**Seat handling robot cell: product brief**

**Who needs it and why**
- A company that overhauls passenger seats and builds its own depot equipment. Fitters now carry double seats from the line to the dispatch stands by hand.
- It needs a six-axis robot arm on a pedestal, with a gripper for double seats.
- 20 cells a year.

**Ratings**
- Arm: 235 kg including the gripper, 300 mm in front of the tool flange; 2.65 m reach to the wrist centre.
- Seat: 60 kg. Its legs are gripped up to 3.0 m from the robot's axis, 0.5 to 1.5 m above the floor.
- Turns at least 150° each way.
- Two shifts a day; full load held without a time limit.

**The seat**
- It may be carried under the frame rail, at the legs. These are up to 45 mm deep, their outer faces 720 to 760 mm apart.
- The back of the backrest is 410 mm behind the legs at 385 mm above the grip, and 485 mm behind at 925 mm. It is about 100 mm thick.
- No bare metal may touch the seat.

**Site**
- Indoors, with dust and textile lint.
- Floor fixings within 1.0 m square; at most 2.2 t in place.
- An existing cabinet gives 400 V three-phase motor power, 24 V and the stop circuit; air is 6 bar.
- Tool flange to ISO 9409-1, 160 mm circle.

**Safety and service**
- If power or air fails, the arm stays put and keeps the seat.
- Each axis can be freed by hand, but no single press or fault may do it.
- If the control fails, waist, shoulder and elbow end on mechanical stops.
- Spare parts fit without hand fitting.

**Maker**
- An iron and aluminium foundry with a machine shop. It cannot grind gear teeth.

## Design

**Two loads on one wrist**

The brief holds two load cases. The rated one is 235 kg at 300 mm from the flange. With the flange 200 mm ahead of the bend axis, that is 235 x 9.81 x 0.5 = 1,150 N m; with the tilting head's own weight I estimate 1,180. The seat is lighter but hangs further out: the jaws end up 1.12 m from the bend axis, so 60 kg asks 660 N m, and the gripper's own weight brings it to an estimated 1,190 N m. Bend and roll therefore get drives rated 1,330 N m.

For reach I take a shoulder 320 mm ahead of the waist axis, a lower arm of 1,135 mm, and a forearm of 1,182 mm set 200 mm above the elbow. With the lower arm at its 85° limit the wrist stands at 320 + 1,131 + 1,199 = 2,650 mm.

The jaws hold the seat 524 mm below the flange's axis, so the wrist works between 1.02 and 2.02 m above the floor. An 880 mm pedestal puts the shoulder at 1.66 m, near the middle of that band. The pedestal is a rolled shell, 720 mm across and 8 mm thick. The worst overturning moment is the shoulder drive's 19 kN m peak, plus the balancer's 7.5, plus about 700 kg on the 320 mm offset: 29 kN m. That puts only 9 MPa in the shell, so stiffness decides its size.

**Holding up a stretched arm**

Stretched out, the payload alone asks 235 x 9.81 x 2.83 = 6.5 kN m of the shoulder. With the links I estimate 13.4. The largest reducer I want there is rated 8 kN m, so something must help. A counterweight 0.6 m behind the axis would need 1,270 kg for 7.5 kN m, more than half the permitted mass. A spring balancer does the same within the frame. Three nested springs, together about 96 N/mm, pull 6 kN with the arm upright and 31.8 kN at 85°. On a 236 mm lever that is 7.5 kN m, which leaves the drive about 5.9.

Halfway there the balancer helps less, and that sets the springs' length. With the lower arm at 40° and the forearm stretched out level, the shoulder needs an estimated 10.6 kN m. Springs that pull only 3 kN upright would give 2.3 of it and leave the drive 8.3, more than its rating. Made 31 mm longer at the same rate, they pull 3.0 kN more. On a 207 mm lever that is another 0.6 kN m, and the drive holds 7.7.

At 85° the springs' wire bears up to 710 MPa in shear, where hot-wound spring steel allows about 800 at rest. A full swing varies it by about 610, so the wire's fatigue must be worked out before release, and thicker wire with more coils used if it fails. The eye's pin bears 96 MPa in bending and the rod's M24 thread 90 in tension. The trunnion pins press on their bushes with 16 MPa, too much for sintered bronze, so the bushes are solid bronze with graphite plugs.

The elbow motor could sit at the shoulder and work through a parallel rod. I put it on the elbow axis: its 31.7 kg costs 0.35 kN m at the shoulder, and the elbow can fold through 250°. The elbow needs an estimated 5.45 kN m of its 6.

The waist lifts nothing but must turn about 3,700 kg m². Its 11 kN m peak gives 3 rad/s², so it reaches 100°/s in 0.6 s. The turn axis has 820 N m, against 310 for the seat hanging 0.52 m off its axis.

Servomotors with brakes, cycloidal reducers, bearings, cylinders, rails and valves are bought. At 20 a year there is no case for making them.

**A wrist with cables through it**

The harness must go through the forearm, so the roll motor lies beside a hollow shaft and drives it by spur gears of 42 and 68 teeth. Two taper roller bearings, 364 mm apart between centres, carry the forearm. Ground flanks would keep the play small, but the shop cannot grind them. Instead the gears are hardened in a press, their bores are ground true to the teeth, and the pinion is split. Its halves are set against opposite flanks. I expect 0.4 to 2.2 minutes of arc, still to be tested.

At the bend axis, a motor in line with the reducer would stand about 380 mm out on one side. I lay it across the wrist, 316 mm back, and bring its torque forward through four spur gears. The cover then ends 200 mm from the middle.

Main links are ductile iron, cast round sand cores. That gives hollow bodies with bearing seats, and printed cores suit 20 a year. The lower arm's wall is 12 mm. The wrist fork and the gear covers are cast aluminium, because weight there acts on every axis behind it.

**Taking a seat by its legs**

Friction will not carry the seat: two jaws at 483 N and 0.3 hold 290 N, against 589 N of weight. So each jaw has a notch for the leg and a low finger under the rail. Open, the tips stand 784 mm apart and pass 760 mm legs; shut, the notches would meet legs 708 mm apart, so 720 mm is still squeezed. Each jaw runs on two profile rails with a 100 mm stroke.

The backrest needs its own hold, or the seat rocks on its legs. Two fixed pad bars stand behind it, and a pair of hooked arms swings over the top to press it back. The 50 mm cylinder gives at least 1,178 x 0.082 = 96 N m, or 315 N on the pads' 305 mm lever. With no seat the gap closes to about 80 mm, so a 100 mm backrest is always pressed. Jaws are nylon and pads acetal. Steel sleeves take the screws' load through the plastic.

The gripper's plates are cut and drilled aluminium on a welded beam of two 40 mm square tubes. Half a seat hangs 560 mm ahead of them and twists them with 165 N m, which is 10 MPa of shear if they share it equally.

**Ends of travel**

Shoulder and elbow end on polyurethane dampers about 2° past the controller's limits. The waist meets a 55 mm mild steel pin at about 171°. At the drive's 11 kN m peak the pin sees 181 MPa and stays straight; beyond about 26 it bends and spares the castings.

**Cables, assembly and service**

Twist at waist and roll is confined to straight lengths on the axes: 170° over 570 mm at the waist (298°/m, where the thickest cable bears 340) and 300° over 750 mm in the forearm (400 against 418). Past the wrist the harness hangs in a 1,250 mm loop of conduit; whether that follows the turn axis through 360° each way is still to be worked out. A nylon sleeve and a liner keep the bundle off the steel.

The pedestal is welded, then its four pads are faced in one plane. The base goes on with the waist reducer in it, then frame, lower arm, balancer, upper arm, wrist and gripper. The harness is drawn in last, before its clamps and covers close. Two jacking screws hold the balancer's springs while its eye is pinned or unpinned.

Where two dowels locate a casting, one sits in a slot, so spares go on without fitting. The gripper's plates are dowelled through holes reamed in pairs.

**Against the brief**

- 235 kg at 300 mm: met at the bend axis on calculated torque, 1,180 of 1,330 N m. Not shown at the shoulder, 7.7 of 8 kN m, or the elbow, 5.45 of 6: margins of only 4 and 9% on estimated masses. The links' weighed mass must confirm both, or they need larger reducers and motors. All these loads are to be tested. The gripper counts in it. My estimate for it is 100 kg, so until it is weighed I allow 135 on top.
- Reach 2.65 m: met, 2.65.
- 60 kg seat: met on the estimate, 1,190 of 1,330 N m, with the seat's weight taken at the jaws. The margin is thin.
- Legs at 3.0 m, 0.5 to 1.5 m high: met, 3.38 m at the lowest point.
- Turning 150°: met, 170°.
- Two shifts at full load: not shown yet. By estimate the continuous ratings cover every pose, the shoulder's by that same 4%; motor temperature and the balancer springs' life are to be tested.
- Seat sizes: met. The notches are 56 mm wide for 45 mm legs, and the pads stand within 2 mm of the backrest's given places. No bare metal on the seat: met; jaws and pads are plastic, and the bars and arms that carry the pads are painted.
- Dust and lint: gaskets, lip seals and sealed plugs; to be tested.
- Floor 1.0 m square: met, 900 mm. Mass 2.2 t: estimated 1.7 t, to be weighed.
- Tool flange: met, eleven M12 on a 160 mm circle. Supplies: voltages and air match; whether the cabinet gives each main motor 22.5 A, and 2.4 times that for seconds, must be asked of the buyer.
- Power or air failure: every motor has a spring brake, and the valves keep their position behind check valves. These sit in the valve terminal, so a burst hose frees its cylinder; they must move to the cylinders before release. Brake torque and holding time are to be tested.
- Hand release: it takes two buttons, each with its own relay, under a screwed cover. The board's circuit is to be tested.
- Mechanical stops: fitted on all three axes, but missed at full speed with the load stretched out. At the waist's 100°/s that load alone carries 3.6 kJ, all that the pin takes up. At the shoulder's 90°/s it carries 0.5 x 235 x 2.83² x 1.57² = 2.3 kJ, far more than a 20 mm damper can. Before release all three axes still need a speed limit near their ends that works without the control. Where it must start, and how low it must lie, is still to be settled from the brakes' torque and from what each stop can absorb.
- Spares without fitting: met for the castings, save that a new arm housing, like a new tube shaft or taper roller bearing, needs the bearing shim chosen, which the buyer has still to accept or refuse; missed for the gripper's plates. A new plate is reamed to its mate, and the shop must add that step to its drilling sheets. To end that before release, all of a plate's dowel holes must be reamed through one drill jig that its mates share, the beam's after welding, since each side plate meets the centre plate and both tubes at once; the play that the dowels then need, and what it costs in the jaws' alignment, has to be worked out.

The wrist axes have no hard stops, and with this gripper on, the controller holds the bend axis to 100°, since the shutting clamp's rod end meets the forearm at about 106°. Three changes are not in the model yet: it still has gripper plates reamed in pairs and check valves in the terminal, and it lacks the speed limit near the three axes' ends.

design.py (build123d, millimetres) builds the pieces and their assembly, and ends with product, the parts list, where each made piece names the folder of its shop programs. Its other words: bodies: what moves as one, the first standing still; joins: how the copies of a body hold; joints: a tree, each at 0 in the pose drawn; loops: pins that close a linkage; couples: gears, screws, belts and cables; springs: their two ends; order: each copy with the way it comes from, and how far; show: about six seconds of the product at work; stands: false if it is held, hung or bolted down; mounted: what a wall, door or bench holds; carries: the load of its use; yearly: how many are made in a year; spec: the ratings, loads, sizes and flows of such a product; turn: leaves its place by turning; drives: what moves each axis; tools: tool points with their payload; unit: two parts of one bought reducer or screw; harnesses: wires and cables with their ends, holds and runs, cut to length; tolerances: datums, sizes and fits that matter, by piece. Part 1 of 6:

FILE: design.py
"""Seat dispatch robot: a six-axis arm (235 kg, 2.65 m) on a pedestal, with a pneumatic gripper for double seats.

Each piece is drawn in the frame of its link, or about its own axis. In a link's frame X points forward, Y to the robot's left and Z up.
"""
import math
from collections import defaultdict
from functools import cache
from typing import NamedTuple

from build123d import *


# ---------------------------------------------------------------- axes
PEDESTAL_H = 880
SHOULDER_X, SHOULDER_Z = 320, 780
LOWER_ARM_L, ELBOW_OFFSET, FOREARM_L, WRIST_L = 1135, 200, 1182, 200
POSE = dict(waist=6, shoulder=-30, elbow=45, roll=25, bend=-16, turn=-21)
LIMITS = dict(waist=(-170, 170), shoulder=(-65, 85), elbow=(-180, 70), roll=(-300, 300), bend=(-100, 100), turn=(-360, 360))  # at a bend of about 106 the shutting clamp's rod end meets the forearm
OVERRUN = 2  # degrees from the controller's limit to the damper

# ---------------------------------------------------------------- shop standards
STOCK = 4  # on the machined faces of castings
LEAD_IN = 0.8  # at the mouth of each seat
PRESS, HUB_PRESS, SEAL_PRESS, SLIP = 0.03, 0.04, 0.3, 0.14  # on the diameter: interference of bearings, of hubs and bushes, and of seals; play of spigots
CLOSE = 0.02  # play of the ground pilots that set a gear or a second bearing in line, h6 in H7
LIP_SQUEEZE = 0.9  # on the radius
CORD, GROOVE_W, GROOVE_DEPTH = 3, 4, 2.3  # O-rings, ISO 3601-2
GASKET_T = 1
PLUG_FACE, PLUG_SUNK = 28, 2  # the spot face for an oil plug's sealing ring, left bare of paint
PITCH = {3: 0.5, 4: 0.7, 5: 0.8, 6: 1, 8: 1.25, 10: 1.5, 12: 1.75, 16: 2, 20: 2.5, 24: 3}  # ISO 261
CLEAR = {3: 3.4, 4: 4.5, 5: 5.5, 6: 6.6, 8: 9, 10: 11, 12: 13.5, 16: 17.5, 20: 22, 24: 26}  # ISO 273
HEAD = {3: (5.5, 2.5), 4: (7, 3), 5: (8.5, 4), 6: (10, 5), 8: (13, 6), 10: (16, 8), 12: (18, 10), 16: (24, 14), 20: (30, 17)}  # ISO 4762: head, key
SINK = {5: 10, 6: 11, 8: 15, 10: 18, 12: 20, 16: 26, 20: 33}  # DIN 974 counterbores
WASHER = {5: (5.3, 10, 1), 6: (6.4, 12, 1.6), 10: (10.5, 20, 2), 24: (25, 44, 4)}  # ISO 7089
LOCK_WASHER = (6.4, 11, 0.7)  # DIN 6798: its teeth bite through the coat, and so earth a cover
DOWEL_D, DOWEL_L = 8, 20  # ISO 2338
DOWEL_SLOT = 2  # by which a dowel's slot is longer than wide
LIMITER = {5: (7, 5), 6: (8.5, 5), 8: (11, 7)}  # split steel sleeves, through which screws clamp plastics: hole, length
DRILL_POINT = 0.3  # height of a 118 degree point, in diameters
CENTRE = [(0, 0)]


# ---------------------------------------------------------------- bought drive units
class Motor(NamedTuple):
    name: str
    square: float
    length: float
    flange: float
    pilot: float
    bolt: int
    bolt_circle: float
    shaft: float
    shaft_l: float
    key: float
    amps: float
    brake_amps: float
    stator: float  # the diameters of the iron
    rotor: float


class Reducer(NamedTuple):
    """Levels run from the carrier's face toward the input. Screw rings are (size, count, circle)."""
    name: str
    carrier: float
    body: float
    flange: float
    flange_at: tuple
    length: float
    case_screws: tuple
    carrier_screws: tuple
    pilot: float
    motor_at: float
    pilot_play: float = SLIP


MAIN_MOTOR = Motor("Main motor", 170, 280, 18, 130, 12, 200, 32, 58, 10, 22.5, 0.75, 152, 102)  # amps at the stall torque, with 1.6 N m an ampere
WRIST_MOTOR = Motor("Wrist motor", 110, 235, 12, 90, 8, 122, 24, 50, 8, 7.8, 0.4, 88, 63)
SHAFT_THREAD, SHAFT_THREAD_L = 12, 28  # DIN 332 D, in the end of the main motors' shafts
ROLL_MOTOR, BEND_MOTOR = (WRIST_MOTOR._replace(name=name) for name in ("Roll motor", "Bend motor"))  # they differ in where their sockets stand
SHOULDER_GEAR = Reducer("Shoulder reducer", 290, 326, 380, (77, 102), 162, (12, 24, 355), (16, 15, 225), 100, 230)
ELBOW_GEAR = Reducer("Elbow reducer", 236, 268, 316, (45, 65), 124, (12, 20, 294), (16, 16, 170), 100, 163)
BEND_GEAR = Reducer("Bend reducer", 140, 168, 202, (42, 56), 64, (8, 12, 186), (10, 16, 108), 60, 0, CLOSE)
GEARHEAD = Reducer("Gearhead", 118, 146, 180, (28, 42), 82, (8, 10, 163), (10, 8, 78), 50, 82, CLOSE)  # axes 4 and 6
PILOT_H = 4
RATIO = dict(waist=185, shoulder=265, elbow=203, wrist=81)
WAIST_SPIGOT, WAIST_SPIGOT_L, WAIST_CASE_H, WAIST_CARRIER, WAIST_BORE = 370, 60, 65, 410, 120
WAIST_CASE_CIRCLE, WAIST_CARRIER_CIRCLE, OIL_PORT_D = 420, 356, 10

# ---------------------------------------------------------------- pedestal
SHELL_D, SHELL_T, PLATE_T, PAD_T = 720, 8, 25, 46
TOP_PLATE_W, TOP_PLATE_CORNER, PLATE_HOLE = 780, 60, 560
FLOOR_PLATE_W, FLOOR_HOLE, ANCHOR_CIRCLE = 900, 640, 880
GUSSET_W, GUSSET_H, GUSSET_T, GUSSET_SPREAD = 110, 240, 15, 8

# ---------------------------------------------------------------- base
BASE_H, BASE_RIM_Z, BASE_DECK_Z, SKIRT_H, SKIRT_FLAT = 185, 18, 150, 128, 370
FOOT_IN, FOOT_OUT, FOOT_CORNER, FOOT_T = 200, 360, 34, 45
FOOT_CIRCLE, FOOT_SPREAD = 800, 7.5
FOOT_DOWEL_D, FOOT_DOWEL_L = 16, 50
BOX_REAR, BOX_FRONT, BOX_HALF, BASE_WALL = -627, -380, 190, 14
STOP_R, STOP_PIN_D, STOP_PIN_H, STOP_SEAT_Z, FINGER_D, FINGER_L, STUD_TAP = 335, 55, 135, 70, 44, 140, 37
STOP_SHANK_D, STOP_SHANK_L, STOP_LUG_Z, STOP_LUG_HALF = 60, 68, 160, 24
STOP_COLLAR, STOP_GROOVE, STOP_BOSS_X, STOP_BOSS_HALF = (64, 2), (52, 9), (288, 377), 60
SILL_X, SILL_T, SILL_Z, ROOF_Z, WEEP_D = -352, 10, 40, 142, 10
SHEET_T, STANDOFF_L = 3, 7
BUTTON_PITCH, BRAKE_BOARD, MEASURING_BOARD, BOARD_T = 18, (140, 52), (170, 110), 1.6

# ---------------------------------------------------------------- frame
FRAME_Z, FRAME_FLOOR_Z, FRAME_WALL = 258, 296, 18
DAM_Z, DAM_HALF, SLEEVE_CAP_T, SLEEVE_CAP_HOLE = 322, 70, 5, 46  # the sleeve's mouth stands on a dam, 24 above the tray's floor
WAIST_CLIP_Z, DROP_CLIP, CLIP_PAD_X = 700, (-107, 640), 112
FRAME_HUB_R, FRAME_SIDE = 205, (-73, 76)
WAIST_MOTOR_R, WAIST_MOTOR_ANGLE, WAIST_MOTOR_Z = 160, 120, 420
NOSE_Z, SHELF_Z = 365, 330
TRUNNION = (-349, -194, 638)
EAR_IN, EAR_OUT, EAR_R = 196, 249, 72

# ---------------------------------------------------------------- lower arm and balancer
SHOULDER_FACE, ELBOW_FACE, HUB_T, ARM_WALL, ARM_PARTING = -150, -185, 30, 12, -228
CRANK_R, CRANK_ANGLE, LUG_Y = 245, 192, (-255, -213)
PIN_D, PIN_L, PIN_FLANGE, PIN_CIRCLE = 40, 80, (90, 8), 68
BARREL_R, BARREL_BAND_R, BARREL_BORE_R, BARREL_REAR, BARREL_FRONT, BARREL_BOSS = 178, 190, 169, -255, 315, 193
SPRING_SEAT, SPRING_STEP, SPRING_LONGEST, PISTON_T = 255, 10, 496, 12  # each spring sits one step further forward than the one round it
SPRINGS = dict(outer=(316, 25, 4.3, 573), middle=(250, 22, 5.8, 555), inner=(190, 18, 7.7, 541))  # outside, wire, active coils, free length
ROD_D, EYE_SHANK, EYE_T, GUIDE_D, LID_T = 50, 95, 36, 90, 10


class Lug(NamedTuple):
    """A stop lug on the lower arm's inner face, with a damper on its front and on its back."""
    x: tuple
    y: tuple
    z: tuple


STOP_LUGS = dict(shoulder=Lug((68, 108), (-140, -92), (175, 240)), elbow=Lug((-18, 18), (-195, -155), (913, 973)))
DAMPER_T, ELBOW_STOP_R = 20, 224

# ---------------------------------------------------------------- arm housing and forearm (origin on the forearm's axis)
HOUSING_FRONT, HOUSING_REAR, HOUSING_FLOOR, ROLL_COVER_X = 230, -250, -185, -335
ROLL_MODULE, ROLL_TEETH, ROLL_PINION_TEETH, ROLL_PINION_ANGLE = 4, 68, 42, -10
ROLL_WHEEL_X, ROLL_WHEEL_BORE, ROLL_KEY = (-268, -232), 110, (20, 12, 63)
ROLL_SHRINK, ROLL_SHIM = 0.08, (120.2, 150, 2)  # the shrunk hub alone carries 5000 N m; DIN 988
FRONT_BEARING, FRONT_BEARING_X, REAR_BEARING = (130, 180, 32), 178, (120, 165, 29)  # 32926 and 32924
FRONT_SEAL, REAR_SEAL, SHAFT_BORE = (160, 190, 15), (100, 125, 12), 80  # DIN 3760
LINER_BORE, LINER_COLLAR, LINER_CLIP = 68, (88, 14), (76.5, 2.65)  # the last is the groove to DIN 471
FOREARM_X, WINDOW_X, WINDOW_R = (255, 650), (365, 515), 36

# ---------------------------------------------------------------- wrist (origin at its centre)
CHEEK_IN, GEAR_FACE, CABLE_FACE, COVER_TOP, CROTCH_X, TILT_HALF = 107, -150, 140, 200, -232, 80
WRIST_OVAL = [(0, 0, 125), (-330, 0, 98)]
BEND_MODULE, BEND_TEETH, BEND_GEAR_Y, BEND_GEAR_W = 2, (72, 52, 52, 36), -156, 18
IDLER_BEARING, SUPPORT_BEARING, SUPPORT_Y, TRUNNION_BORE = (20, 47, 14), (100, 125, 13), 100, 56  # 6204 and 61820
CARRIER_RING, INSERT_D, INSERT_L = 126, 22, 32
FLANGE_D, FLANGE_T, FLANGE_CIRCLE, FLANGE_RECESS = 200, 25, 160, (100, 8)  # ISO 9409-1-160-11-M12

# ---------------------------------------------------------------- gripper (origin on the back of its centre plate)
ADAPTER_L = 50
CENTRE_PLATE_T, CENTRE_PLATE_H, UPRIGHT_Y, UPRIGHT_T = 20, 220, 160, 15
TUBE, TUBE_WALL, TUBE_X, TUBE_Z, BEAM_HALF = 40, 3, 170, (-232, -346), 655
COLLAR_T, COLLAR_H, RIB_L, RIB_T = 10, 78, 80, 20
BRACKET_Y, BRACKET_T, END_PLATE_W, END_PLATE_Z, END_PLATE_T = 580, 50, 150, (-380, -198), 15
JAW_X, JAW_Z, JAW_PLATE_T, JAW_PLATE_HALF, JAW_STROKE = 728, -485, 12, 82, 100
RAIL_X, RAIL_Y, RAIL_PITCH, GUIDE_H, CARRIAGE_Y = 58, (510, 810), 60, 30, (660, 755)  # size 20 profile rail, long carriages
JAW_CYLINDER_Y, JAW_CYLINDER_Z, ROD_LUG_Y = 625, -24, (552, 567)
BAR_L, BAR_H, BAR_T, BAR_HOLE, PAD_L, PAD_THICK = 606, 75, 15, 38, 212, 12
UPPER_BAR, LOWER_BAR = (233, 402), (308, -138)  # the middle of each bar's front face
CLAMP_PIVOT, CLAMP_TAIL, CLAMP_BAR_AT, CLAMP_BAR_T, CLAMP_SWING = (140, 505), (62, 410), (445, 688), 8, 81
CLAMP_ARM_Y, CLAMP_ARM_T, CLAMP_SHAFT_D, CROSS_ROD_D = 117, 10, 20, 16
CYLINDER_FOOT, CLAMP_STROKE, REAR_EYE_W, CLEVIS_W = (80, -30), 160, 32, 50  # ISO 15552 MP4

# ---------------------------------------------------------------- cable brackets and clips
class Bracket(NamedTuple):
    width: float
    foot: float
    leg: float
    angle: float
    screws: list


BRACKET_SHEET, CLIP_FROM_END, POST_L = 4, 18, 100
WAIST_BRACKET = Bracket(40, 56, 90, 90, [(-22, 0), (-44, 0)])
SHOULDER_BRACKET = Bracket(50, 58, 360, 47, [(-22, 0), (-46, 0)])
ARM_BRACKET = Bracket(42, 36, 145, 40, [(-24, -10), (-24, 10)])
TOP_BRACKET = Bracket(60, 76, 120, 20, [(-22, 0), (-62, 0)])
SIDE_BRACKET = Bracket(60, 56, 160, 90, [(-22, 0), (-44, 0)])
CLIP_SIZES = (38, 30, 21, 12, 6)


# ---------------------------------------------------------------- drawing aids
def way(side):
    """The unit vector of "+X" to "-Z"."""
    return Vector(*((side[1] == a) * int(side[0] + "1") for a in "XYZ"))


def spot(side, level, u, v):
    """The point at this level along the side's axis; u and v are the other two coordinates, in their order."""
    return Vector(*{"X": (level, u, v), "Y": (u, level, v), "Z": (u, v, level)}[side[-1]])


def across(side, level):
    """The sketch plane on which x and y are the u and v of spot()."""
    return {"X": Plane.YZ.offset(level), "Y": Plane.XZ.offset(-level), "Z": Plane.XY.offset(level)}[side[-1]]


def facing(side, level, at=(0, 0), turn=0):
    """A place on that side of a piece, with its z pointing out."""
    return Plane(spot(side, level, *at), x_dir=spot(side, 0, 1, 0), z_dir=way(side)).location * Rot(0, 0, turn)


def polar(r, angle, about=(0, 0)):
    return about[0] + r * math.cos(math.radians(angle)), about[1] + r * math.sin(math.radians(angle))


def ring(d, count, start=0, about=(0, 0)):
    return [polar(d / 2, start + 360 * k / count, about) for k in range(count)]


def grid(us, vs):
    return [(u, v) for u in us for v in vs]


def shifted(at, by):
    return [(u + by[0], v + by[1]) for u, v in at]


def swung(outline, angle, about):
    """An outline turned about its origin, and moved to a centre."""
    return [(*polar(math.hypot(u, v), math.degrees(math.atan2(v, u)) + angle, about), r) for u, v, r in outline]


def oblong(u0, u1, v0, v1, r):
    return [(u0 + r, v0 + r, r), (u1 - r, v0 + r, r), (u1 - r, v1 - r, r), (u0 + r, v1 - r, r)]


def belt(circles, inset=0):
    """An outline of arcs and tangents, anticlockwise round circles (u, v, r); r = 0 is a corner, r < 0 a hollow."""
    rounds = [(Vector(u, v), r - inset) for u, v, r in circles]
    if len(rounds) == 1:
        return Face(Wire.make_circle(rounds[0][1], Plane(rounds[0][0])))
    normals, edges = [], []
    for (a, ra), (b, rb) in zip(rounds, rounds[1:] + rounds[:1]):
        along, lean = (b - a).normalized(), (ra - rb) / (b - a).length
        normals.append(along * lean + Vector(along.Y, -along.X) * math.sqrt(1 - lean * lean))
    for k, (a, r) in enumerate(rounds):
        (b, rb), before, after = rounds[(k + 1) % len(rounds)], normals[k - 1], normals[k]
        if abs(r) > 1e-6 and (before - after).length > 1e-6:
            sweep = math.degrees(math.atan2(before.cross(after).Z, before.dot(after))) % math.copysign(360, r)
            edges.append(Edge.make_three_point_arc(a + before * r, a + before.rotate(Axis.Z, sweep / 2) * r, a + after * r))
        edges.append(Edge.make_line(a + after * r, b + after * rb))
    return Face(Wire(edges))


def slab(axis, outline, low, high, edge=0):
    """An outline extruded from low to high along an axis, with both rims rounded by edge."""
    with BuildPart() as part:
        with BuildSketch(across(axis, low)):
            add(belt(outline))
        extrude(amount=high - low, dir=way("+" + axis))
        if edge:
            ends = part.faces().sort_by(Axis((0, 0, 0), way("+" + axis)))
            fillet(ends[0].edges() + ends[-1].edges(), edge)
    return part.part


def lofted(axis, sections, smooth=False, edges=(0, 0)):
    """A body through sections (level, outline[, inset]); edges rounds its first and its last rim."""
    with BuildPart() as part:
        loft([across(axis, level) * belt(*outline) for level, *outline in sections], ruled=not smooth)
        for (level, *_), radius in zip((sections[0], sections[-1]), edges):
            if radius:
                fillet(min(part.faces(), key=lambda f: abs(f.center().dot(way("+" + axis)) - level)).edges(), radius)
    return part.part


def drafted(axis, outline, levels, edges=(0, 0)):
    """One outline, drawn in by (level, inset) along an axis."""
    return lofted(axis, [(level, outline, inset) for level, inset in levels], edges=edges)


def half_section(profile):
    with BuildSketch(mode=Mode.PRIVATE) as half:
        Polygon(*(p[:2] for p in profile), align=None)
        for r, level, radius in (p for p in profile if len(p) == 3):
            fillet(half.vertices().sort_by_distance((r, level, 0))[0], radius)
    return half.sketch


def turned(profile, axis="Z", at=(0, 0)):
    """A profile of (radius, level[, fillet]) revolved about an axis."""
    with BuildPart() as part:
        with BuildSketch(Plane.XZ):
            add(half_section(profile))
        revolve(axis=Axis.Z)
    return part.part if (axis, at) == ("Z", (0, 0)) else facing("+" + axis, 0, at) * part.part


def drum(axis, d, low, high, at=(0, 0), bore=0):
    return turned([(bore / 2, low), (d / 2, low), (d / 2, high), (bore / 2, high)], axis, at)


# ---------------------------------------------------------------- machined features
class Cut(NamedTuple):
    """A feature cut from one side of a piece. It starts at level, and clears what stands up to `above` before it."""
    kind: str  # face, pocket, slot: at is an outline; bore, seat (H7), sink, drill, ream, tap: at is a list of centres
    side: str
    level: float
    at: list
    d: float = 0
    depth: float = 0
    above: float = 0
    through: bool = False
    pitch: float = 0
    cored: float = 0  # the hole that is there already

    @property
    def lead(self):
        return self.pitch or PITCH[self.d]

    @property
    def drill(self):
        if self.kind != "tap":
            return round(self.d - (self.kind == "ream") * (0.2 if self.d <= 13 else 0.5), 1)
        steps = 10 if self.d - self.lead <= 13 else 2
        return math.ceil((self.d - self.lead) * steps - 0.01) / steps

    @property
    def drilled(self):
        """Depth of the drill's full diameter."""
        return self.depth + (3 * self.lead if self.kind == "tap" and not self.through else 0)


def counterbored(side, level, at, size, thickness, sunk=None, above=0):
    return [Cut("sink", side, level, at, SINK[size], sunk or size + 0.5, above), Cut("drill", side, level, at, CLEAR[size], thickness, through=True)]


def limiter_holes(side, level, at, size, thickness, sink=0):
    return [Cut("sink", side, level, at, sink or SINK[size], thickness - LIMITER[size][1]), Cut("drill", side, level, at, LIMITER[size][0], thickness, through=True)]


def plug_holes(side, skin, at, depth):
    """M20 x 1.5 under a spot face in the cast skin."""
    return [Cut("sink", side, skin, at, PLUG_FACE, PLUG_SUNK, 1), Cut("tap", side, skin - int(side[0] + "1") * PLUG_SUNK, at, 20, depth, through=True, pitch=1.5)]


def dowel_holes(side, level, at, through=0):
    return Cut("ream", side, level, at, DOWEL_D, through or DOWEL_L / 2 + 2, through=bool(through))


def dowel_slot(side, level, pair, d, depth):
    """For the second of two dowels, or a dowel beside a spigot. It points at the first, so that their distance is free."""
    first, second = map(Vector, pair)
    ends = [second + (second - first).normalized() * s * DOWEL_SLOT / 2 for s in (-1, 1)]
    return Cut("slot", side, level, [(p.X, p.Y, d / 2) for p in ends], d, depth)


def zero_mark(side, level, at):
    """One of a pair of dimples, which stand in line at their axis' zero."""
    return Cut("drill", side, level, [at], 4, 1, 1)


def cutters(cut):
    """The room that a feature takes out of its piece."""
    if cut.kind in ("face", "pocket", "slot"):
        sign = int(cut.side[0] + "1")
        return [slab(cut.side[1], cut.at, *sorted((cut.level - sign * cut.depth, cut.level + sign * cut.above)))]
    profile = [(0, cut.above), (cut.d / 2, cut.above), (cut.d / 2, -cut.depth)]
    if cut.kind == "seat":
        profile[1:2] = [(cut.d / 2 + LEAD_IN, 0), (cut.d / 2, -LEAD_IN)]
    if cut.through or cut.kind in ("bore", "seat", "sink"):
        profile += [(0, -cut.depth)]
    elif cut.kind == "tap":
        profile += [(cut.drill / 2, -cut.depth), (cut.drill / 2, -cut.drilled), (0, -cut.drilled - DRILL_POINT * cut.drill)]
    else:
        profile += [(cut.drill / 2, -cut.depth)] * (cut.kind == "ream") + [(0, -cut.depth - DRILL_POINT * cut.drill)]
    tool = turned(profile)
    return [facing(cut.side, cut.level, at) * tool for at in cut.at]


def machined(blank, cuts):
    with BuildPart() as part:
        add(blank)
        for cut in cuts:
            add(cutters(cut), mode=Mode.SUBTRACT)
    return part.part


def cored(skin, *cores):
    with BuildPart() as part:
        add(skin)
        for core in cores:
            add(core, mode=Mode.SUBTRACT)
    return part.part


# ================================================================ pedestal
def cornered(half, corner):
    """A square with its corners cut off."""
    return [(*polar(v, a + 90, polar(half, a)), 0) for a in (0, 90, 180, 270) for v in (corner - half, half - corner)]


CORNERS = (45, 135, 225, 315)
FOOT_BOLTS = [polar(FOOT_CIRCLE / 2, a + s) for a in CORNERS for s in (-FOOT_SPREAD, FOOT_SPREAD)]
FOOT = [(FOOT_IN + 8, FOOT_IN + 8, 8), (FOOT_OUT - 8, FOOT_IN + 8, 8), (FOOT_OUT - 8, FOOT_OUT - FOOT_CORNER, 8),
        (FOOT_OUT - FOOT_CORNER, FOOT_OUT - 8, 8), (FOOT_IN + 8, FOOT_OUT - 8, 8)]
SHELL_H = PEDESTAL_H - PAD_T - 2 * PLATE_T
FOOT_DOWELS = ring(FOOT_CIRCLE, 2, CORNERS[0])
PEDESTAL_PAD_CUTS = [Cut("face", "+Z", PAD_T, oblong(FOOT_IN - 4, FOOT_OUT + 4, FOOT_IN - 4, FOOT_OUT + 4, 6), above=STOCK),  # all four in one plane, after welding
                     Cut("tap", "+Z", PAD_T, FOOT_BOLTS[:2], 24, PAD_T, through=True), Cut("ream", "+Z", PAD_T, FOOT_DOWELS[:1], FOOT_DOWEL_D, FOOT_DOWEL_L / 2 + 1)]


def holes(at, d):
    return [[(u, v, d / 2)] for u, v in at]


def plate(axis, outline, thickness, windows=()):
    """A flat blank from level 0, with the windows and holes that are cut with it."""
    with BuildPart() as part:
        with BuildSketch(across(axis, 0)):
            add(belt(outline))
            for window in windows:
                add(belt(window), mode=Mode.SUBTRACT)
        extrude(amount=thickness, dir=way("+" + axis))
    return part.part


def make_floor_plate():
    return plate("Z", cornered(FLOOR_PLATE_W / 2, 150), PLATE_T, holes(CENTRE, FLOOR_HOLE) + holes(ring(ANCHOR_CIRCLE, 8, 22.5), 28))


def make_top_plate():
    return plate("Z", cornered(TOP_PLATE_W / 2, TOP_PLATE_CORNER), PLATE_T, holes(CENTRE, PLATE_HOLE))


def make_pedestal_shell():
    return drum("Z", SHELL_D, 0, SHELL_H, bore=SHELL_D - 2 * SHELL_T)


def make_pedestal_gusset():
    return plate("Y", [(0, 10, 0), (10, 0, 0), (GUSSET_W, 0, 0), (GUSSET_W, 18, 0), (16, GUSSET_H, 0), (0, GUSSET_H, 0)], GUSSET_T)


def pedestal_pad_blank():
    return plate("Z", FOOT, PAD_T + STOCK)


def make_pedestal_pad():
    return machined(pedestal_pad_blank(), PEDESTAL_PAD_CUTS)


# ================================================================ base
SKIRT = [(*p, 24) for p in ring(2 * (SKIRT_FLAT - 24) / math.cos(math.pi / 8), 8, 22.5)]
BASE_RIB = [(270, 120, 0), (342, 120, 0), (300, 176, 6), (270, 182, 0)]
FOOT_RIB = [(135, 25, 0), (222, 25, 0), (222, 44, 0), (150, 118, 8), (135, 126, 0)]
WAIST_CASE_SCREWS = ring(WAIST_CASE_CIRCLE, 16, 11.25)
SOCKET_PLATE, SOCKET_PLATE_SCREWS = oblong(-176, 176, 24, 176, 10), grid((-164, 0, 164), (34, 161))
SOCKET_WINDOW, BOX_WINDOW = oblong(-152, 152, 44, 152, 10), oblong(-584, -416, -136, 136, 20)
BOX_LID, BOX_LID_SCREWS = oblong(-610, -390, -162, 162, 14), grid((-598, -402), (-150, 0, 150))
BASE_FLOOR_SCREWS = grid((-590, -420), (-178, 178)) + grid((-100, 100), (-357, 357)) + grid((357,), (-110, 110))
EARTH_STUD, EARTH_BOSS_Z, STOP_SCREW_Z = (-490, 118), (32, 44), 32
BASE_CLIP, STOP_BOSS_Z, STOP_BOSS = (SILL_X, 32), STOP_SEAT_Z - STOP_SHANK_L, oblong(*STOP_BOSS_X, -STOP_BOSS_HALF, STOP_BOSS_HALF, 30)
BASE_PLUG, BASE_PLUG_X, DRAIN_PORT = (0, 160), 287, (WAIST_CASE_CIRCLE / 2, 0)
BASE_CUTS = [
    *[Cut("face", "-Z", 0, oblong(u - 90, u + 90, v - 90, v + 90, 10), above=STOCK) for u, v in grid((-280, 280), (-280, 280))],
    Cut("sink", "-Z", BASE_DECK_Z, WAIST_CASE_SCREWS, 30, 2, 1),
    Cut("tap", "-Z", BASE_RIM_Z, BASE_FLOOR_SCREWS, 6, 14),
    Cut("face", "+Z", BASE_H, [(0, 0, 300)], above=STOCK),
    Cut("face", "+Z", BASE_H, oblong(BOX_REAR, BOX_FRONT, -175, 175, 10), above=STOCK),
    Cut("seat", "+Z", BASE_H, CENTRE, WAIST_SPIGOT, BASE_H - BASE_DECK_Z + 1, cored=WAIST_SPIGOT - 2 * STOCK),
    Cut("drill", "+Z", BASE_H, WAIST_CASE_SCREWS, CLEAR[16], BASE_H - BASE_DECK_Z, through=True),
    Cut("sink", "+Z", FOOT_T, FOOT_BOLTS, 48, 2, 1),
    Cut("drill", "+Z", FOOT_T, FOOT_BOLTS, CLEAR[24], FOOT_T, through=True),
    Cut("bore", "+Z", STOP_SEAT_Z + 2, [(STOP_R, 0)], STOP_COLLAR[0] + 2, 2, 1, cored=STOP_SHANK_D - 2 * STOCK),
    Cut("seat", "+Z", STOP_SEAT_Z, [(STOP_R, 0)], STOP_SHANK_D, STOP_SHANK_L + 1, cored=STOP_SHANK_D - 2 * STOCK),
    Cut("tap", "+X", STOP_BOSS_X[1], [(0, STOP_SCREW_Z)], 8, 13, through=True),
    *plug_holes("+Z", ROOF_Z, [BASE_CLIP], BASE_WALL),  # lets a straight driver reach the harness clamp
    Cut("tap", "-Z", BASE_RIM_Z, [BASE_CLIP], 6, SILL_Z - BASE_RIM_Z, through=True),
    Cut("ream", "+Z", FOOT_T, FOOT_DOWELS[:1], FOOT_DOWEL_D, FOOT_T, through=True),
    dowel_slot("-Z", 0, FOOT_DOWELS, FOOT_DOWEL_D, FOOT_DOWEL_L / 2 + 2),
    Cut("sink", "+Z", EARTH_BOSS_Z[1] + 2, [EARTH_STUD], 24, 2, 1),  # left bare of paint
    Cut("drill", "-Z", EARTH_BOSS_Z[0], [EARTH_STUD], CLEAR[6], EARTH_BOSS_Z[1] - EARTH_BOSS_Z[0], through=True),
    Cut("tap", "+Z", BASE_H, BOX_LID_SCREWS, 6, 18, through=True),
    Cut("tap", "-X", BOX_REAR, SOCKET_PLATE_SCREWS, 6, 15, through=True),
    Cut("pocket", "+Z", BASE_PLUG[1] - 20, oblong(BASE_PLUG_X, BASE_PLUG_X + 26, -32, 32, 12), above=40),  # the cutter's side makes the drain plug's sealing face
    Cut("tap", "+X", BASE_PLUG_X, [BASE_PLUG], 20, 18, pitch=1.5),
    Cut("drill", "+X", BASE_PLUG_X - 22, [BASE_PLUG], OIL_PORT_D, BASE_PLUG_X - 22 - DRAIN_PORT[0] + OIL_PORT_D / 2),  # the waist reducer's drain
    Cut("drill", "+Z", BASE_H, [DRAIN_PORT], OIL_PORT_D, BASE_H - BASE_PLUG[1])]


@cache
def base_skin():
    with BuildPart() as part:
        add(drafted("Z", SKIRT, [(BASE_RIM_Z, 0), (SKIRT_H, 4)], edges=(0, 8)))
        add(turned([(0, 120), (330, 120), (308, 136, 12), (286, 181, 8), (252, 183), (250, BASE_H + STOCK), (0, BASE_H + STOCK)]))
        add(drafted("Z", oblong(BOX_REAR + 1, BOX_FRONT, -BOX_HALF, BOX_HALF, 16), [(BASE_RIM_Z, 0), (BASE_H - 4, 3)], edges=(0, 6)))
        add(drafted("Z", oblong(BOX_FRONT - 40, -300, 1 - BOX_HALF, BOX_HALF - 1, 16), [(BASE_RIM_Z, 0), (ROOF_Z, 2)], edges=(0, 6)))  # low, under the stop lug's path
        add(slab("X", SOCKET_PLATE, BOX_REAR, BOX_REAR + 12))
        add(drafted("Z", oblong(-612, -388, -164, 164, 16), [(BASE_H - 8, 0), (BASE_H + STOCK, 1)]))
        rib = slab("Y", BASE_RIB, -9, 9, 3)
        add([Rot(0, 0, a) * rib for a in range(-135, 136, 10) if abs(a) > 10])
        foot = [drafted("Z", FOOT, [(-STOCK, 1), (BASE_RIM_Z, 0), (FOOT_T, 1)], edges=(0, 4)),
                *(slab(axis, FOOT_RIB, FOOT_OUT - 22, FOOT_OUT - 3, 4) for axis in "XY"),
                slab("Z", [(250, 250, 0), (160, 340, 0), (160, 300, 0), (300, 160, 0), (340, 160, 0)], 26, FOOT_T - 2),
                slab("Z", [(160, 345, 0), (345, 160, 0), (345, 210, 0), (210, 345, 0)], 27, FOOT_T - 1)]
        for piece in foot:
            add([Rot(0, 0, a - 45) * piece for a in CORNERS])
        add(drafted("Z", oblong(288, 420, -66, 66, 22), [(STOP_SEAT_Z + 2, 0), (200, -4)], edges=(8, 0)), mode=Mode.SUBTRACT)
        add(drum("X", 36, BASE_PLUG_X - 10, BASE_PLUG_X + STOCK, BASE_PLUG))
        add(slab("Z", STOP_BOSS, STOP_BOSS_Z, STOP_SEAT_Z + 2, 3))
    return part.part


@cache
def base_core():
    with BuildPart() as part:
        add(drafted("Z", SKIRT, [(-40, BASE_WALL), (SKIRT_H - BASE_WALL, BASE_WALL + 4)], edges=(0, 5)))
        add([Rot(0, 0, a) * slab("Z", oblong(340, 380, -152, 152, 0), BASE_RIM_Z, BASE_RIM_Z + 8) for a in CORNERS], mode=Mode.SUBTRACT)  # ledges for the floor, beside the feet
        add(turned([(0, 100), (310, 100), (272, BASE_DECK_Z, 12), (WAIST_SPIGOT / 2 - STOCK, BASE_DECK_Z), (WAIST_SPIGOT / 2 - STOCK, 230), (0, 230)]))
        add(slab("Z", oblong(BOX_REAR + BASE_WALL, -220, 17 - BOX_HALF, BOX_HALF - 17, 12), -40, 112, 5))
        add(slab("Z", oblong(BOX_REAR + BASE_WALL, BOX_FRONT - 16, 17 - BOX_HALF, BOX_HALF - 17, 12), 90, BASE_H - 17, 5))
        add(slab("Z", oblong(-440, -322, 20 - BOX_HALF, BOX_HALF - 20, 12), 80, SKIRT_H, 5))
        add(slab("Z", BOX_WINDOW, 150, 230))
        add(slab("X", SOCKET_WINDOW, BOX_REAR - 40, BOX_REAR + 30))
        add(slab("Z", oblong(256, 420, -82, 82, 30), 48, 200, 8), mode=Mode.SUBTRACT)
        add([slab("Z", oblong(STOP_BOSS_X[0] - 4, 420, -STOP_BOSS_HALF - 4, STOP_BOSS_HALF + 4, 30), BASE_RIM_Z, 60), slab("Z", STOP_BOSS, STOP_BOSS_Z, 60, 3)], mode=Mode.SUBTRACT)
        add(drum("Z", STOP_SHANK_D - 2 * STOCK, -20, 100, (STOP_R, 0)))
        sill = oblong(SILL_X - SILL_T / 2, SILL_X + SILL_T / 2, -BOX_HALF, BOX_HALF, 0)  # it keeps what comes down the waist out of the connection box, and carries the harness clamp
        add([slab("Z", outline, BASE_RIM_Z, SILL_Z) for outline in (sill, [(SILL_X, 0, 10), (*BASE_CLIP, 10)])], mode=Mode.SUBTRACT)
        add([drum("Z", 18, BASE_RIM_Z, 60, at) for at in BASE_FLOOR_SCREWS], mode=Mode.SUBTRACT)
        add(slab("Z", [(*EARTH_STUD, 14), (EARTH_STUD[0], BOX_HALF, 20)], EARTH_BOSS_Z[0], EARTH_BOSS_Z[1] + 2), mode=Mode.SUBTRACT)
    return part.part


def make_base():
    return machined(cored(base_skin(), base_core()), BASE_CUTS)


def stud_end(size, length, level=0):
    """A threaded end below a level, with its chamfer and relief."""
    r, pitch = size / 2, PITCH[size]
    return [(0, level - length), (r - pitch * 0.7, level - length), (r, level - length + pitch * 0.7), (r, level - 6), (r - 2, level - 6), (r - 2, level)]


# The frame's lug takes the soft pin 90 above its socket. It stays elastic to 14 kN m at the waist, over the drive's 11, and bends at 26, taking up 3.6 kJ in 30 degrees.
# The socket's edge then bears 230 MPa, of the iron's 320. A grub screw stands in the groove, where the shank presses on neither side.
STOP_SHANK_R = (STOP_SHANK_D - SLIP) / 2
STOP_GROOVE_Z = [STOP_SCREW_Z - STOP_SEAT_Z + s * STOP_GROOVE[1] / 2 for s in (-1, 1)]
STOP_PIN = [(0, -STOP_SHANK_L), (STOP_SHANK_D / 2 - 1, -STOP_SHANK_L), (STOP_SHANK_R, 1 - STOP_SHANK_L), (STOP_SHANK_R, STOP_GROOVE_Z[0]),
            *((STOP_GROOVE[0] / 2, z) for z in STOP_GROOVE_Z), (STOP_SHANK_R, STOP_GROOVE_Z[1]), (STOP_SHANK_R, 0, 0.8), (STOP_COLLAR[0] / 2, 0), (STOP_COLLAR[0] / 2, STOP_COLLAR[1]),
            (STOP_PIN_D / 2, STOP_COLLAR[1], 3), (STOP_PIN_D / 2, STOP_PIN_H, 8), (0, STOP_PIN_H)]
STOP_PIN_CUTS = [Cut("drill", "+X", STOP_PIN_D / 2, [(0, 60)], 14, STOP_PIN_D, through=True)]  # for the bar that draws it out
# The finger takes no blow: it stands over the pin at the waist's zero.
STOP_FINGER = [*stud_end(24, 32), (FINGER_D / 2 + 1.5, 0), (FINGER_D / 2 + 1.5, 20), (FINGER_D / 2, 22), (FINGER_D / 2, FINGER_L - 25), (FINGER_D / 2 - 3, FINGER_L, 2), (0, FINGER_L)]


def spanner_holes(level):
    return [Cut("drill", "+Z", level, ring(22, 2), 6, 8)]


def make_stop_pin():
    return machined(turned(STOP_PIN), STOP_PIN_CUTS)


def make_stop_finger():
    return machined(turned(STOP_FINGER), spanner_holes(FINGER_L))


MEASURING_BOARD_AT, BRAKE_BOARD_AT = (-500, -65), (-70, 123)
MEASURING_BOARD_HOLES, BRAKE_BOARD_HOLES = grid((-80, 0, 80), (-50, 50)), grid((-65, -27, 27, 65), (-21, 21))
CELL_HOLDER_AT, CELL_HOLDER_PEGS = (50, -36), grid((-8.5, 8.5), (0,))
BUTTONS = [((k - 3) * BUTTON_PITCH, 0) for k in range(7)]  # one for each brake, and one that enables them
SOCKETS = dict(power=(75, 72), signal=(-30, 66), tool=(40, 130), air=(110, 130), brakes=(-90, 72))
POWER_FLANGE, POWER_CUTOUT, POWER_SCREWS = oblong(-70, 70, -21.5, 21.5, 4), oblong(-54, 54, -17.5, 17.5, 3), grid((-65, 65), (-16, 16))  # heavy-duty housing, size 24 B
WEEP_HOLES, EARTH_LUG_Z = ring(120, 4, 45) + grid((SILL_X + 16,), (-120, 120)), EARTH_BOSS_Z[1] + 5.9


def on_socket_plate(at):
    return [(BRAKE_BOARD_AT[0] - u, BRAKE_BOARD_AT[1] + v) for u, v in at]


BUTTON_COVER, BUTTON_COVER_SCREWS = swung(oblong(-80, 80, -16, 16, 6), 0, BRAKE_BOARD_AT), on_socket_plate(grid((-73, 73), (0,)))
SOCKET_PLATE_CUTS = [Cut("tap", "-X", 0, BUTTON_COVER_SCREWS + shifted(POWER_SCREWS, SOCKETS["power"]), 4, SHEET_T, through=True)]


def make_base_floor():
    half = [(STOP_BOSS_X[0] - 2, STOP_BOSS_HALF + 2), (366, STOP_BOSS_HALF + 2), (366, 133), (133, 366), (-133, 366), (-313, 186), (-620, 186)]
    outline = [(x, s * y, 0) for s in (1, -1) for x, y in half[::s]]
    return plate("Z", outline, SHEET_T, holes(BASE_FLOOR_SCREWS, CLEAR[6]) + holes(WEEP_HOLES, WEEP_D) + holes(shifted(MEASURING_BOARD_HOLES, MEASURING_BOARD_AT), 4.2))


def make_box_lid():
    return plate("Z", BOX_LID, SHEET_T, holes(BOX_LID_SCREWS, CLEAR[6]))


def make_lid_gasket():
    return plate("Z", BOX_LID, GASKET_T, [BOX_WINDOW, *holes(BOX_LID_SCREWS, CLEAR[6])])


def socket_plate_blank():
    sockets = [swung(POWER_CUTOUT, 0, SOCKETS["power"])] + holes([SOCKETS[k] for k in ("signal", "tool", "brakes")], 20.4) + holes([SOCKETS["air"]], 16.4)
    return plate("X", SOCKET_PLATE, SHEET_T,
                 holes(SOCKET_PLATE_SCREWS, CLEAR[6]) + sockets + holes(on_socket_plate(BUTTONS), 12) + holes(on_socket_plate(BRAKE_BOARD_HOLES), 4.2))


def make_socket_plate():
    return machined(socket_plate_blank(), SOCKET_PLATE_CUTS)


def make_socket_gasket():
    return plate("X", SOCKET_PLATE, GASKET_T, [SOCKET_WINDOW, *holes(SOCKET_PLATE_SCREWS, CLEAR[6])])


def make_button_cover():  # the brake buttons end below the plate's face, and it takes a key to uncover them
    return plate("X", BUTTON_COVER, SHEET_T, holes(BUTTON_COVER_SCREWS, CLEAR[4]))


def make_button_gasket():
    return plate("X", BUTTON_COVER, GASKET_T, [swung(oblong(-64, 64, -9, 9, 4), 0, BRAKE_BOARD_AT), *holes(BUTTON_COVER_SCREWS, CLEAR[4])])


def make_measuring_board():
    u, v = (s / 2 for s in MEASURING_BOARD)
    return plate("Z", oblong(-u, u, -v, v, 0), BOARD_T, holes(MEASURING_BOARD_HOLES + shifted(CELL_HOLDER_PEGS, CELL_HOLDER_AT), 3.2))


def make_brake_board():
    u, v = (s / 2 for s in BRAKE_BOARD)
    return plate("Z", oblong(-u, u, -v, v, 0), BOARD_T, holes(BRAKE_BOARD_HOLES, 3.2))


CABLE_SLEEVE_L, SLEEVE_CAP_SCREWS = 197, grid((-52, 52), (-52, 52))
CABLE_SLEEVE = [(52, -CABLE_SLEEVE_L, 3), (56, -CABLE_SLEEVE_L), (57.9, 2 - CABLE_SLEEVE_L), (57.9, 0), (64, 0), (64, 2), (54, 2), (52, 0)]


def make_cable_sleeve():
    return turned(CABLE_SLEEVE)


def make_sleeve_cap():  # two of these hold the sleeve down, and close its mouth round the harness
    return plate("Z", [(0, -DAM_HALF, 0), (DAM_HALF - 20, 20 - DAM_HALF, 20), (DAM_HALF - 20, DAM_HALF - 20, 20), (0, DAM_HALF, 0)], SLEEVE_CAP_T,
                 holes(CENTRE, SLEEVE_CAP_HOLE) + holes(SLEEVE_CAP_SCREWS[2:], LIMITER[6][0]))


# ================================================================ frame
SHOULDER = (SHOULDER_X, SHOULDER_Z)
WAIST_MOTOR_AT = polar(WAIST_MOTOR_R, WAIST_MOTOR_ANGLE)
WAIST_CARRIER_SCREWS = [polar(WAIST_CARRIER_CIRCLE / 2, a) for a in (60, 72, 84, *range(185, 294, 12))]
SHELTERED_SCREWS = WAIST_CARRIER_SCREWS[:1] + WAIST_CARRIER_SCREWS[3:7]
COWL = [(322, [(190, -50, 50), (190, 50, 50), (0, 4, 236), (0, -4, 236)]),
        (368, [(290, -62, 45), (290, 62, 45), (0, 4, 240), (0, -4, 240)]),
        (430, [(335, -135, 40), (330, 105, 45), (0, 4, 226), (0, -18, 226)]),
        (640, [(478, -110, 26), (456, 36, 48), (0, 4, 130), (0, -44, 130)])]
COLUMN = [(125, 318, 30), (196, 316, 30), (470, 632, 30), (*SHOULDER, FRAME_HUB_R - 12)]
WING = [(-20, 335, 0), (110, 335, 0), (195, 432, 10), (193, 638, 12), (85, 638, 12), (-20, 460, 0)]
EAR = [(-345, 320, 0), (-130, 320, 0), (-95, 520, -150), (TRUNNION[0], TRUNNION[2], EAR_R)]
CRADLE = [(-445, 720, 0), (-445, 585, 0), (-296, 525, 138), (-215, SHELF_Z + 60, 60), (26, SHELF_Z + 14, 14), (40, 540, 0), (57, 585, 0), (57, 720, 0), (2, 720, 0),
          (-18, 386, -20), (-215, 396, -30), (-290, 528, -100), (-390, 720, 0)]
WAIST_BRACKET_ON, DROP_BRACKET_ON = facing("-X", CLIP_PAD_X, (17.5, WAIST_CLIP_Z)), facing("-X", CLIP_PAD_X, (DROP_CLIP[0] + 25.5, DROP_CLIP[1]), 180)
DAM_ON, DAM_THREADS = Rot(0, 0, WAIST_MOTOR_ANGLE) * Pos(0, 0, DAM_Z), [at[:2] for at in swung([(*at, 0) for at in SLEEVE_CAP_SCREWS], WAIST_MOTOR_ANGLE, (0, 0))]
WAIST_DOWEL = [polar(WAIST_CARRIER_CIRCLE / 2, 310)]  # clocks the frame, and with it the motor, on the reducer's carrier
TRAY_DRAIN_D, TRAY_DRAIN_Z = 20, FRAME_FLOOR_Z + 8  # their lower edges lie 4 below the tray's floor
SHOULDER_BRACKET_ON = Rot(0, 0, -64) * Pos(135, 0, FRAME_FLOOR_Z + 2)
SHOULDER_PLUGS = [polar(142, a, SHOULDER) for a in (45, 225)]
ZERO_PIN_R = dict(shoulder=230, elbow=208)  # at these axes' zero, a gauge pin passes through a lug into the lower arm

WAIST_LUG = [(z, oblong(-372, front, -right, left, 6)) for z, front, right, left in
             ((STOP_LUG_Z, -324, STOP_LUG_HALF, STOP_LUG_HALF), (212, -324, STOP_LUG_HALF, STOP_LUG_HALF), (SHELF_Z + 6, -300, 56, 44), (386, -306, 30, 38))]
BACK_STOP_X = STOP_LUGS["shoulder"].x[0] - DAMPER_T
BACK_STOP = swung([(BACK_STOP_X, 188, 0), (BACK_STOP_X - 4, 242, 4), (0, 234, 12), (-50, 190, 0)], OVERRUN - LIMITS["shoulder"][0], SHOULDER)
WAIST_PLUG, EAR_CORE = [(-60, -110)], PIN_D - 2 * STOCK


def motor_bolts(motor, about=(0, 0), turn=0):
    return ring(motor.bolt_circle, 4, 45 + turn, about)


def screw_ring(screws, about=(0, 0)):
    _, count, circle = screws
    if screws == GEARHEAD.case_screws:  # in two arcs, so that the tilt housing stays narrow
        return [polar(circle / 2, side + 25 * k, about) for side in (90, 270) for k in range(-2, 3)]
    return ring(circle, count, 180 / count, about)


def motor_seat(motor, side, level, at, turn=0):
    """The threads are blind: there is oil behind the wall."""
    reach = motor.square / 2 + 4
    outline = [(*p, 22) for p in ring(2 * math.sqrt(2) * (reach - 22), 4, 45 + turn, at)]
    return [Cut("pocket", side, level, outline, above=STOCK, cored=motor.pilot - 2 * STOCK),
            Cut("seat", side, level, [at], motor.pilot, 8, cored=motor.pilot - 2 * STOCK),
            Cut("tap", side, level, motor_bolts(motor, at, turn), motor.bolt, 20)]


def reducer_seat(gear, side, level, at, recess, depth):
    """The recess for a reducer's flange, the bore for its spigot, and its ring of threads."""
    size = gear.case_screws[0]
    return [Cut("bore", side, level, [at], gear.flange + 3, 0, recess, cored=gear.body - 2 * STOCK),
            Cut("seat", side, level, [at], gear.body, depth, cored=gear.body - 2 * STOCK),
            Cut("tap", side, level, screw_ring(gear.case_screws, at), size, 2 * size + 4)]


def bracket_threads(side, bracket, place, through=False):
    points, k = [list((place * Pos(*at)).position) for at in bracket.screws], "XYZ".index(side[1])
    return Cut("tap", side, points[0][k], [tuple(p[:k] + p[k + 1:]) for p in points], 6, 14, through=through)


def pin_seat(side, level, at, thickness, core=0):
    return [Cut("bore", side, level, [at], PIN_FLANGE[0] + 4, 0, STOCK, cored=core), Cut("seat", side, level, [at], PIN_D, thickness + 1, cored=core),
            Cut("tap", side, level, ring(PIN_CIRCLE, 4, 45, at), 8, 16)]


SHOULDER_SEAT = SHOULDER_FACE + SHOULDER_GEAR.flange_at[1]
SHOULDER_MOTOR_Y = SHOULDER_FACE + SHOULDER_GEAR.motor_at
FRAME_CUTS = [
    Cut("face", "-Z", FRAME_Z - 4, [(0, 0, 240)], above=STOCK),
    Cut("seat", "-Z", FRAME_Z - 4, CENTRE, WAIST_CARRIER, 4),
    Cut("sink", "-Z", NOSE_Z - 2, [(STOP_R, 0)], 48, 2, 10), Cut("tap", "-Z", NOSE_Z, [(STOP_R, 0)], 24, STUD_TAP),
    Cut("sink", "+Z", FRAME_FLOOR_Z + 2, SHELTERED_SCREWS, 28, 2, 125),  # lets a half-inch socket through the wing and the cradle
    dowel_slot("-Z", FRAME_Z, CENTRE + WAIST_DOWEL, FOOT_DOWEL_D, FOOT_DOWEL_L / 2 + 2),
    Cut("bore", "+Z", DAM_Z, CENTRE, 130, 2, 1, cored=108),
    Cut("seat", "+Z", DAM_Z - 2, CENTRE, 116, DAM_Z - FRAME_Z - 1, cored=108),
    Cut("tap", "+Z", DAM_Z, DAM_THREADS, 6, 14),
    Cut("sink", "+Z", FRAME_FLOOR_Z + 2, [at for at in WAIST_CARRIER_SCREWS if at not in SHELTERED_SCREWS], 28, 2, 1),
    Cut("drill", "+Z", FRAME_FLOOR_Z, WAIST_CARRIER_SCREWS, CLEAR[16], FRAME_FLOOR_Z - FRAME_Z, through=True),
    *(bracket_threads("-X", WAIST_BRACKET, place) for place in (WAIST_BRACKET_ON, DROP_BRACKET_ON)), bracket_threads("+Z", SHOULDER_BRACKET, SHOULDER_BRACKET_ON),
    *plug_holes("+Z", FRAME_FLOOR_Z + PLUG_SUNK, WAIST_PLUG, FRAME_FLOOR_Z - FRAME_Z),
    *motor_seat(MAIN_MOTOR, "+Z", WAIST_MOTOR_Z, WAIST_MOTOR_AT, WAIST_MOTOR_ANGLE),
    *reducer_seat(SHOULDER_GEAR, "-Y", SHOULDER_SEAT, SHOULDER, 27, 64),
    *pin_seat("-Y", TRUNNION[1] - EAR_OUT, TRUNNION[::2], EAR_OUT - EAR_IN, EAR_CORE),
    *motor_seat(MAIN_MOTOR, "+Y", SHOULDER_MOTOR_Y, SHOULDER),
    *plug_holes("+Y", FRAME_SIDE[1], SHOULDER_PLUGS, 18),
    dowel_holes("+Y", -5, [polar(ZERO_PIN_R["shoulder"], 90, SHOULDER)], 66),
    Cut("drill", "+Y", 257, [(60, TRAY_DRAIN_Z)], TRAY_DRAIN_D, 66, 4), Cut("drill", "-Y", -262, [(16, TRAY_DRAIN_Z)], TRAY_DRAIN_D, 66, 4),
    Cut("drill", "+X", 205, [(190, 590)], 22, 20, 1, through=True),
    *pin_seat("+Y", TRUNNION[1] + EAR_OUT, TRUNNION[::2], EAR_OUT - EAR_IN, EAR_CORE)]


def frame_cowl():
    """The shield that runs from the turning flange up to the shoulder; it is open behind and on the right."""
    with BuildPart() as part:
        add(lofted("Z", COWL))
        add(lofted("Z", [(310, COWL[0][1], 40), (384, COWL[1][1], 24), (436, COWL[2][1], 20), (622, [(466, -112, 26), (445, 42, 48), (0, 4, 138), (0, -42, 138)], 20)]), mode=Mode.SUBTRACT)
        add(slab("Y", [(-300, 344, 0), (40, 404, 60), (300, 505, 50), (470, 660, 0), (-300, 660, 0)], -300, -50), mode=Mode.SUBTRACT)
        add(slab("Y", oblong(-300, 188, 344, 660, 0), -60, 300), mode=Mode.SUBTRACT)
        add(slab("Y", [(461, 634, 6), (476, 604, 6), (529, 636, 6), (529, 654, 6), (461, 654, 6)], -138, -60, 4))
        add(drum("Y", 390, -300, FRAME_SIDE[0], SHOULDER), mode=Mode.SUBTRACT)
    return part.part


@cache
def frame_skin():
    with BuildPart() as part:
        add(turned([(0, FRAME_Z - 4 - STOCK), (232, FRAME_Z - 4 - STOCK), (238, 268), (264, 305, 10), (248, 346), (216, 346), (212, FRAME_FLOOR_Z + 2, 10), (0, FRAME_FLOOR_Z + 2)]))
        add(frame_cowl())
        add(drafted("Y", COLUMN, [(FRAME_SIDE[0] + 1, 0), (FRAME_SIDE[1], 2)], edges=(6, 22)))
        add(slab("Y", [(490, 648, 22), (*SHOULDER, FRAME_HUB_R)], FRAME_SIDE[0], 10, 6))
        add(slab("Y", oblong(292, 336, 975, 1030, 8), FRAME_SIDE[0] + 2, -5, 5))
        add(slab("Y", oblong(SHOULDER_X - 87, SHOULDER_X + 87, SHOULDER_Z - 87, SHOULDER_Z + 87, 22), 60, SHOULDER_MOTOR_Y + STOCK))
        add(cored(slab("Y", WING, 60, 237, 8), slab("Y", [(-60, 300, 0), (60, 310, 0), (186, 440, 0), (186, 700, 0), (-60, 700, 0)], 40, 237 - FRAME_WALL)))
        add(Pos(*WAIST_MOTOR_AT) * Rot(0, 0, WAIST_MOTOR_ANGLE) * slab("Z", oblong(-87, 87, -87, 87, 22), 292, WAIST_MOTOR_Z + STOCK))
        add(DAM_ON * slab("Z", oblong(-DAM_HALF, DAM_HALF + 24, -DAM_HALF, DAM_HALF, 20), FRAME_FLOOR_Z - DAM_Z, 0))
        add(slab("X", oblong(-70, 20, DROP_CLIP[1] - 22, WAIST_CLIP_Z + 22, 6), CLIP_PAD_X, CLIP_PAD_X + 18))
        add(slab("X", CRADLE, -440, -100) & slab("Y", EAR, -460, 70))
        add(drafted("Z", oblong(290, 372, -56, 56, 26), [(NOSE_Z - 2, 0), (412, -3)], edges=(6, 0)))
        add(lofted("Z", [(405, oblong(335, 374, -54, 54, 14)), (490, oblong(392, 414, -40, 40, 8))]))
        add(turned([(0, 366), (22, 366), (20, 378, 2), (0, 378)], "X", (0, 392)))
        add(lofted("Z", WAIST_LUG))
        add(cored(slab("Y", BACK_STOP, -138, -5), drum("Y", 2 * FRAME_HUB_R + 2, -140, FRAME_SIDE[0], SHOULDER)))
    return part.part


@cache
def frame_cores():
    bore, pilot = SHOULDER_GEAR.body / 2 - STOCK, MAIN_MOTOR.pilot / 2 - STOCK
    gearbox = turned([(0, -110), (bore, -110), (bore, 10), (170, 20), (170, 58, 10), (124, 58), (114, 46), (pilot, 46), (pilot, 120), (0, 120)], "Y", SHOULDER)
    with BuildPart() as column:
        add(slab("Y", [(128, 312, 12), (185, 312, 12), (470, 632, 12), (155, 690, 12)], FRAME_SIDE[0] + 21, FRAME_SIDE[1] - 20, 8))
        add(drum("Y", 384, -100, 100, SHOULDER), mode=Mode.SUBTRACT)
        add(slab("X", oblong(-36, 40, 420, 560, 30), 80, 160))
    well = turned([(0, 230), (30, 230), (30, 300), (70, 300, 8), (70, 392, 6), (pilot, 400), (pilot, 450), (0, 450)], "Z", WAIST_MOTOR_AT)
    return gearbox, column.part, well, drum("Z", 108, 230, DAM_Z + 22), drum("Y", EAR_CORE, -470, 80, TRUNNION[::2])


def make_frame():
    return machined(cored(frame_skin(), *frame_cores()), FRAME_CUTS)


# ================================================================ lower arm
ELBOW = (0, LOWER_ARM_L)
CRANK = polar(CRANK_R, CRANK_ANGLE)
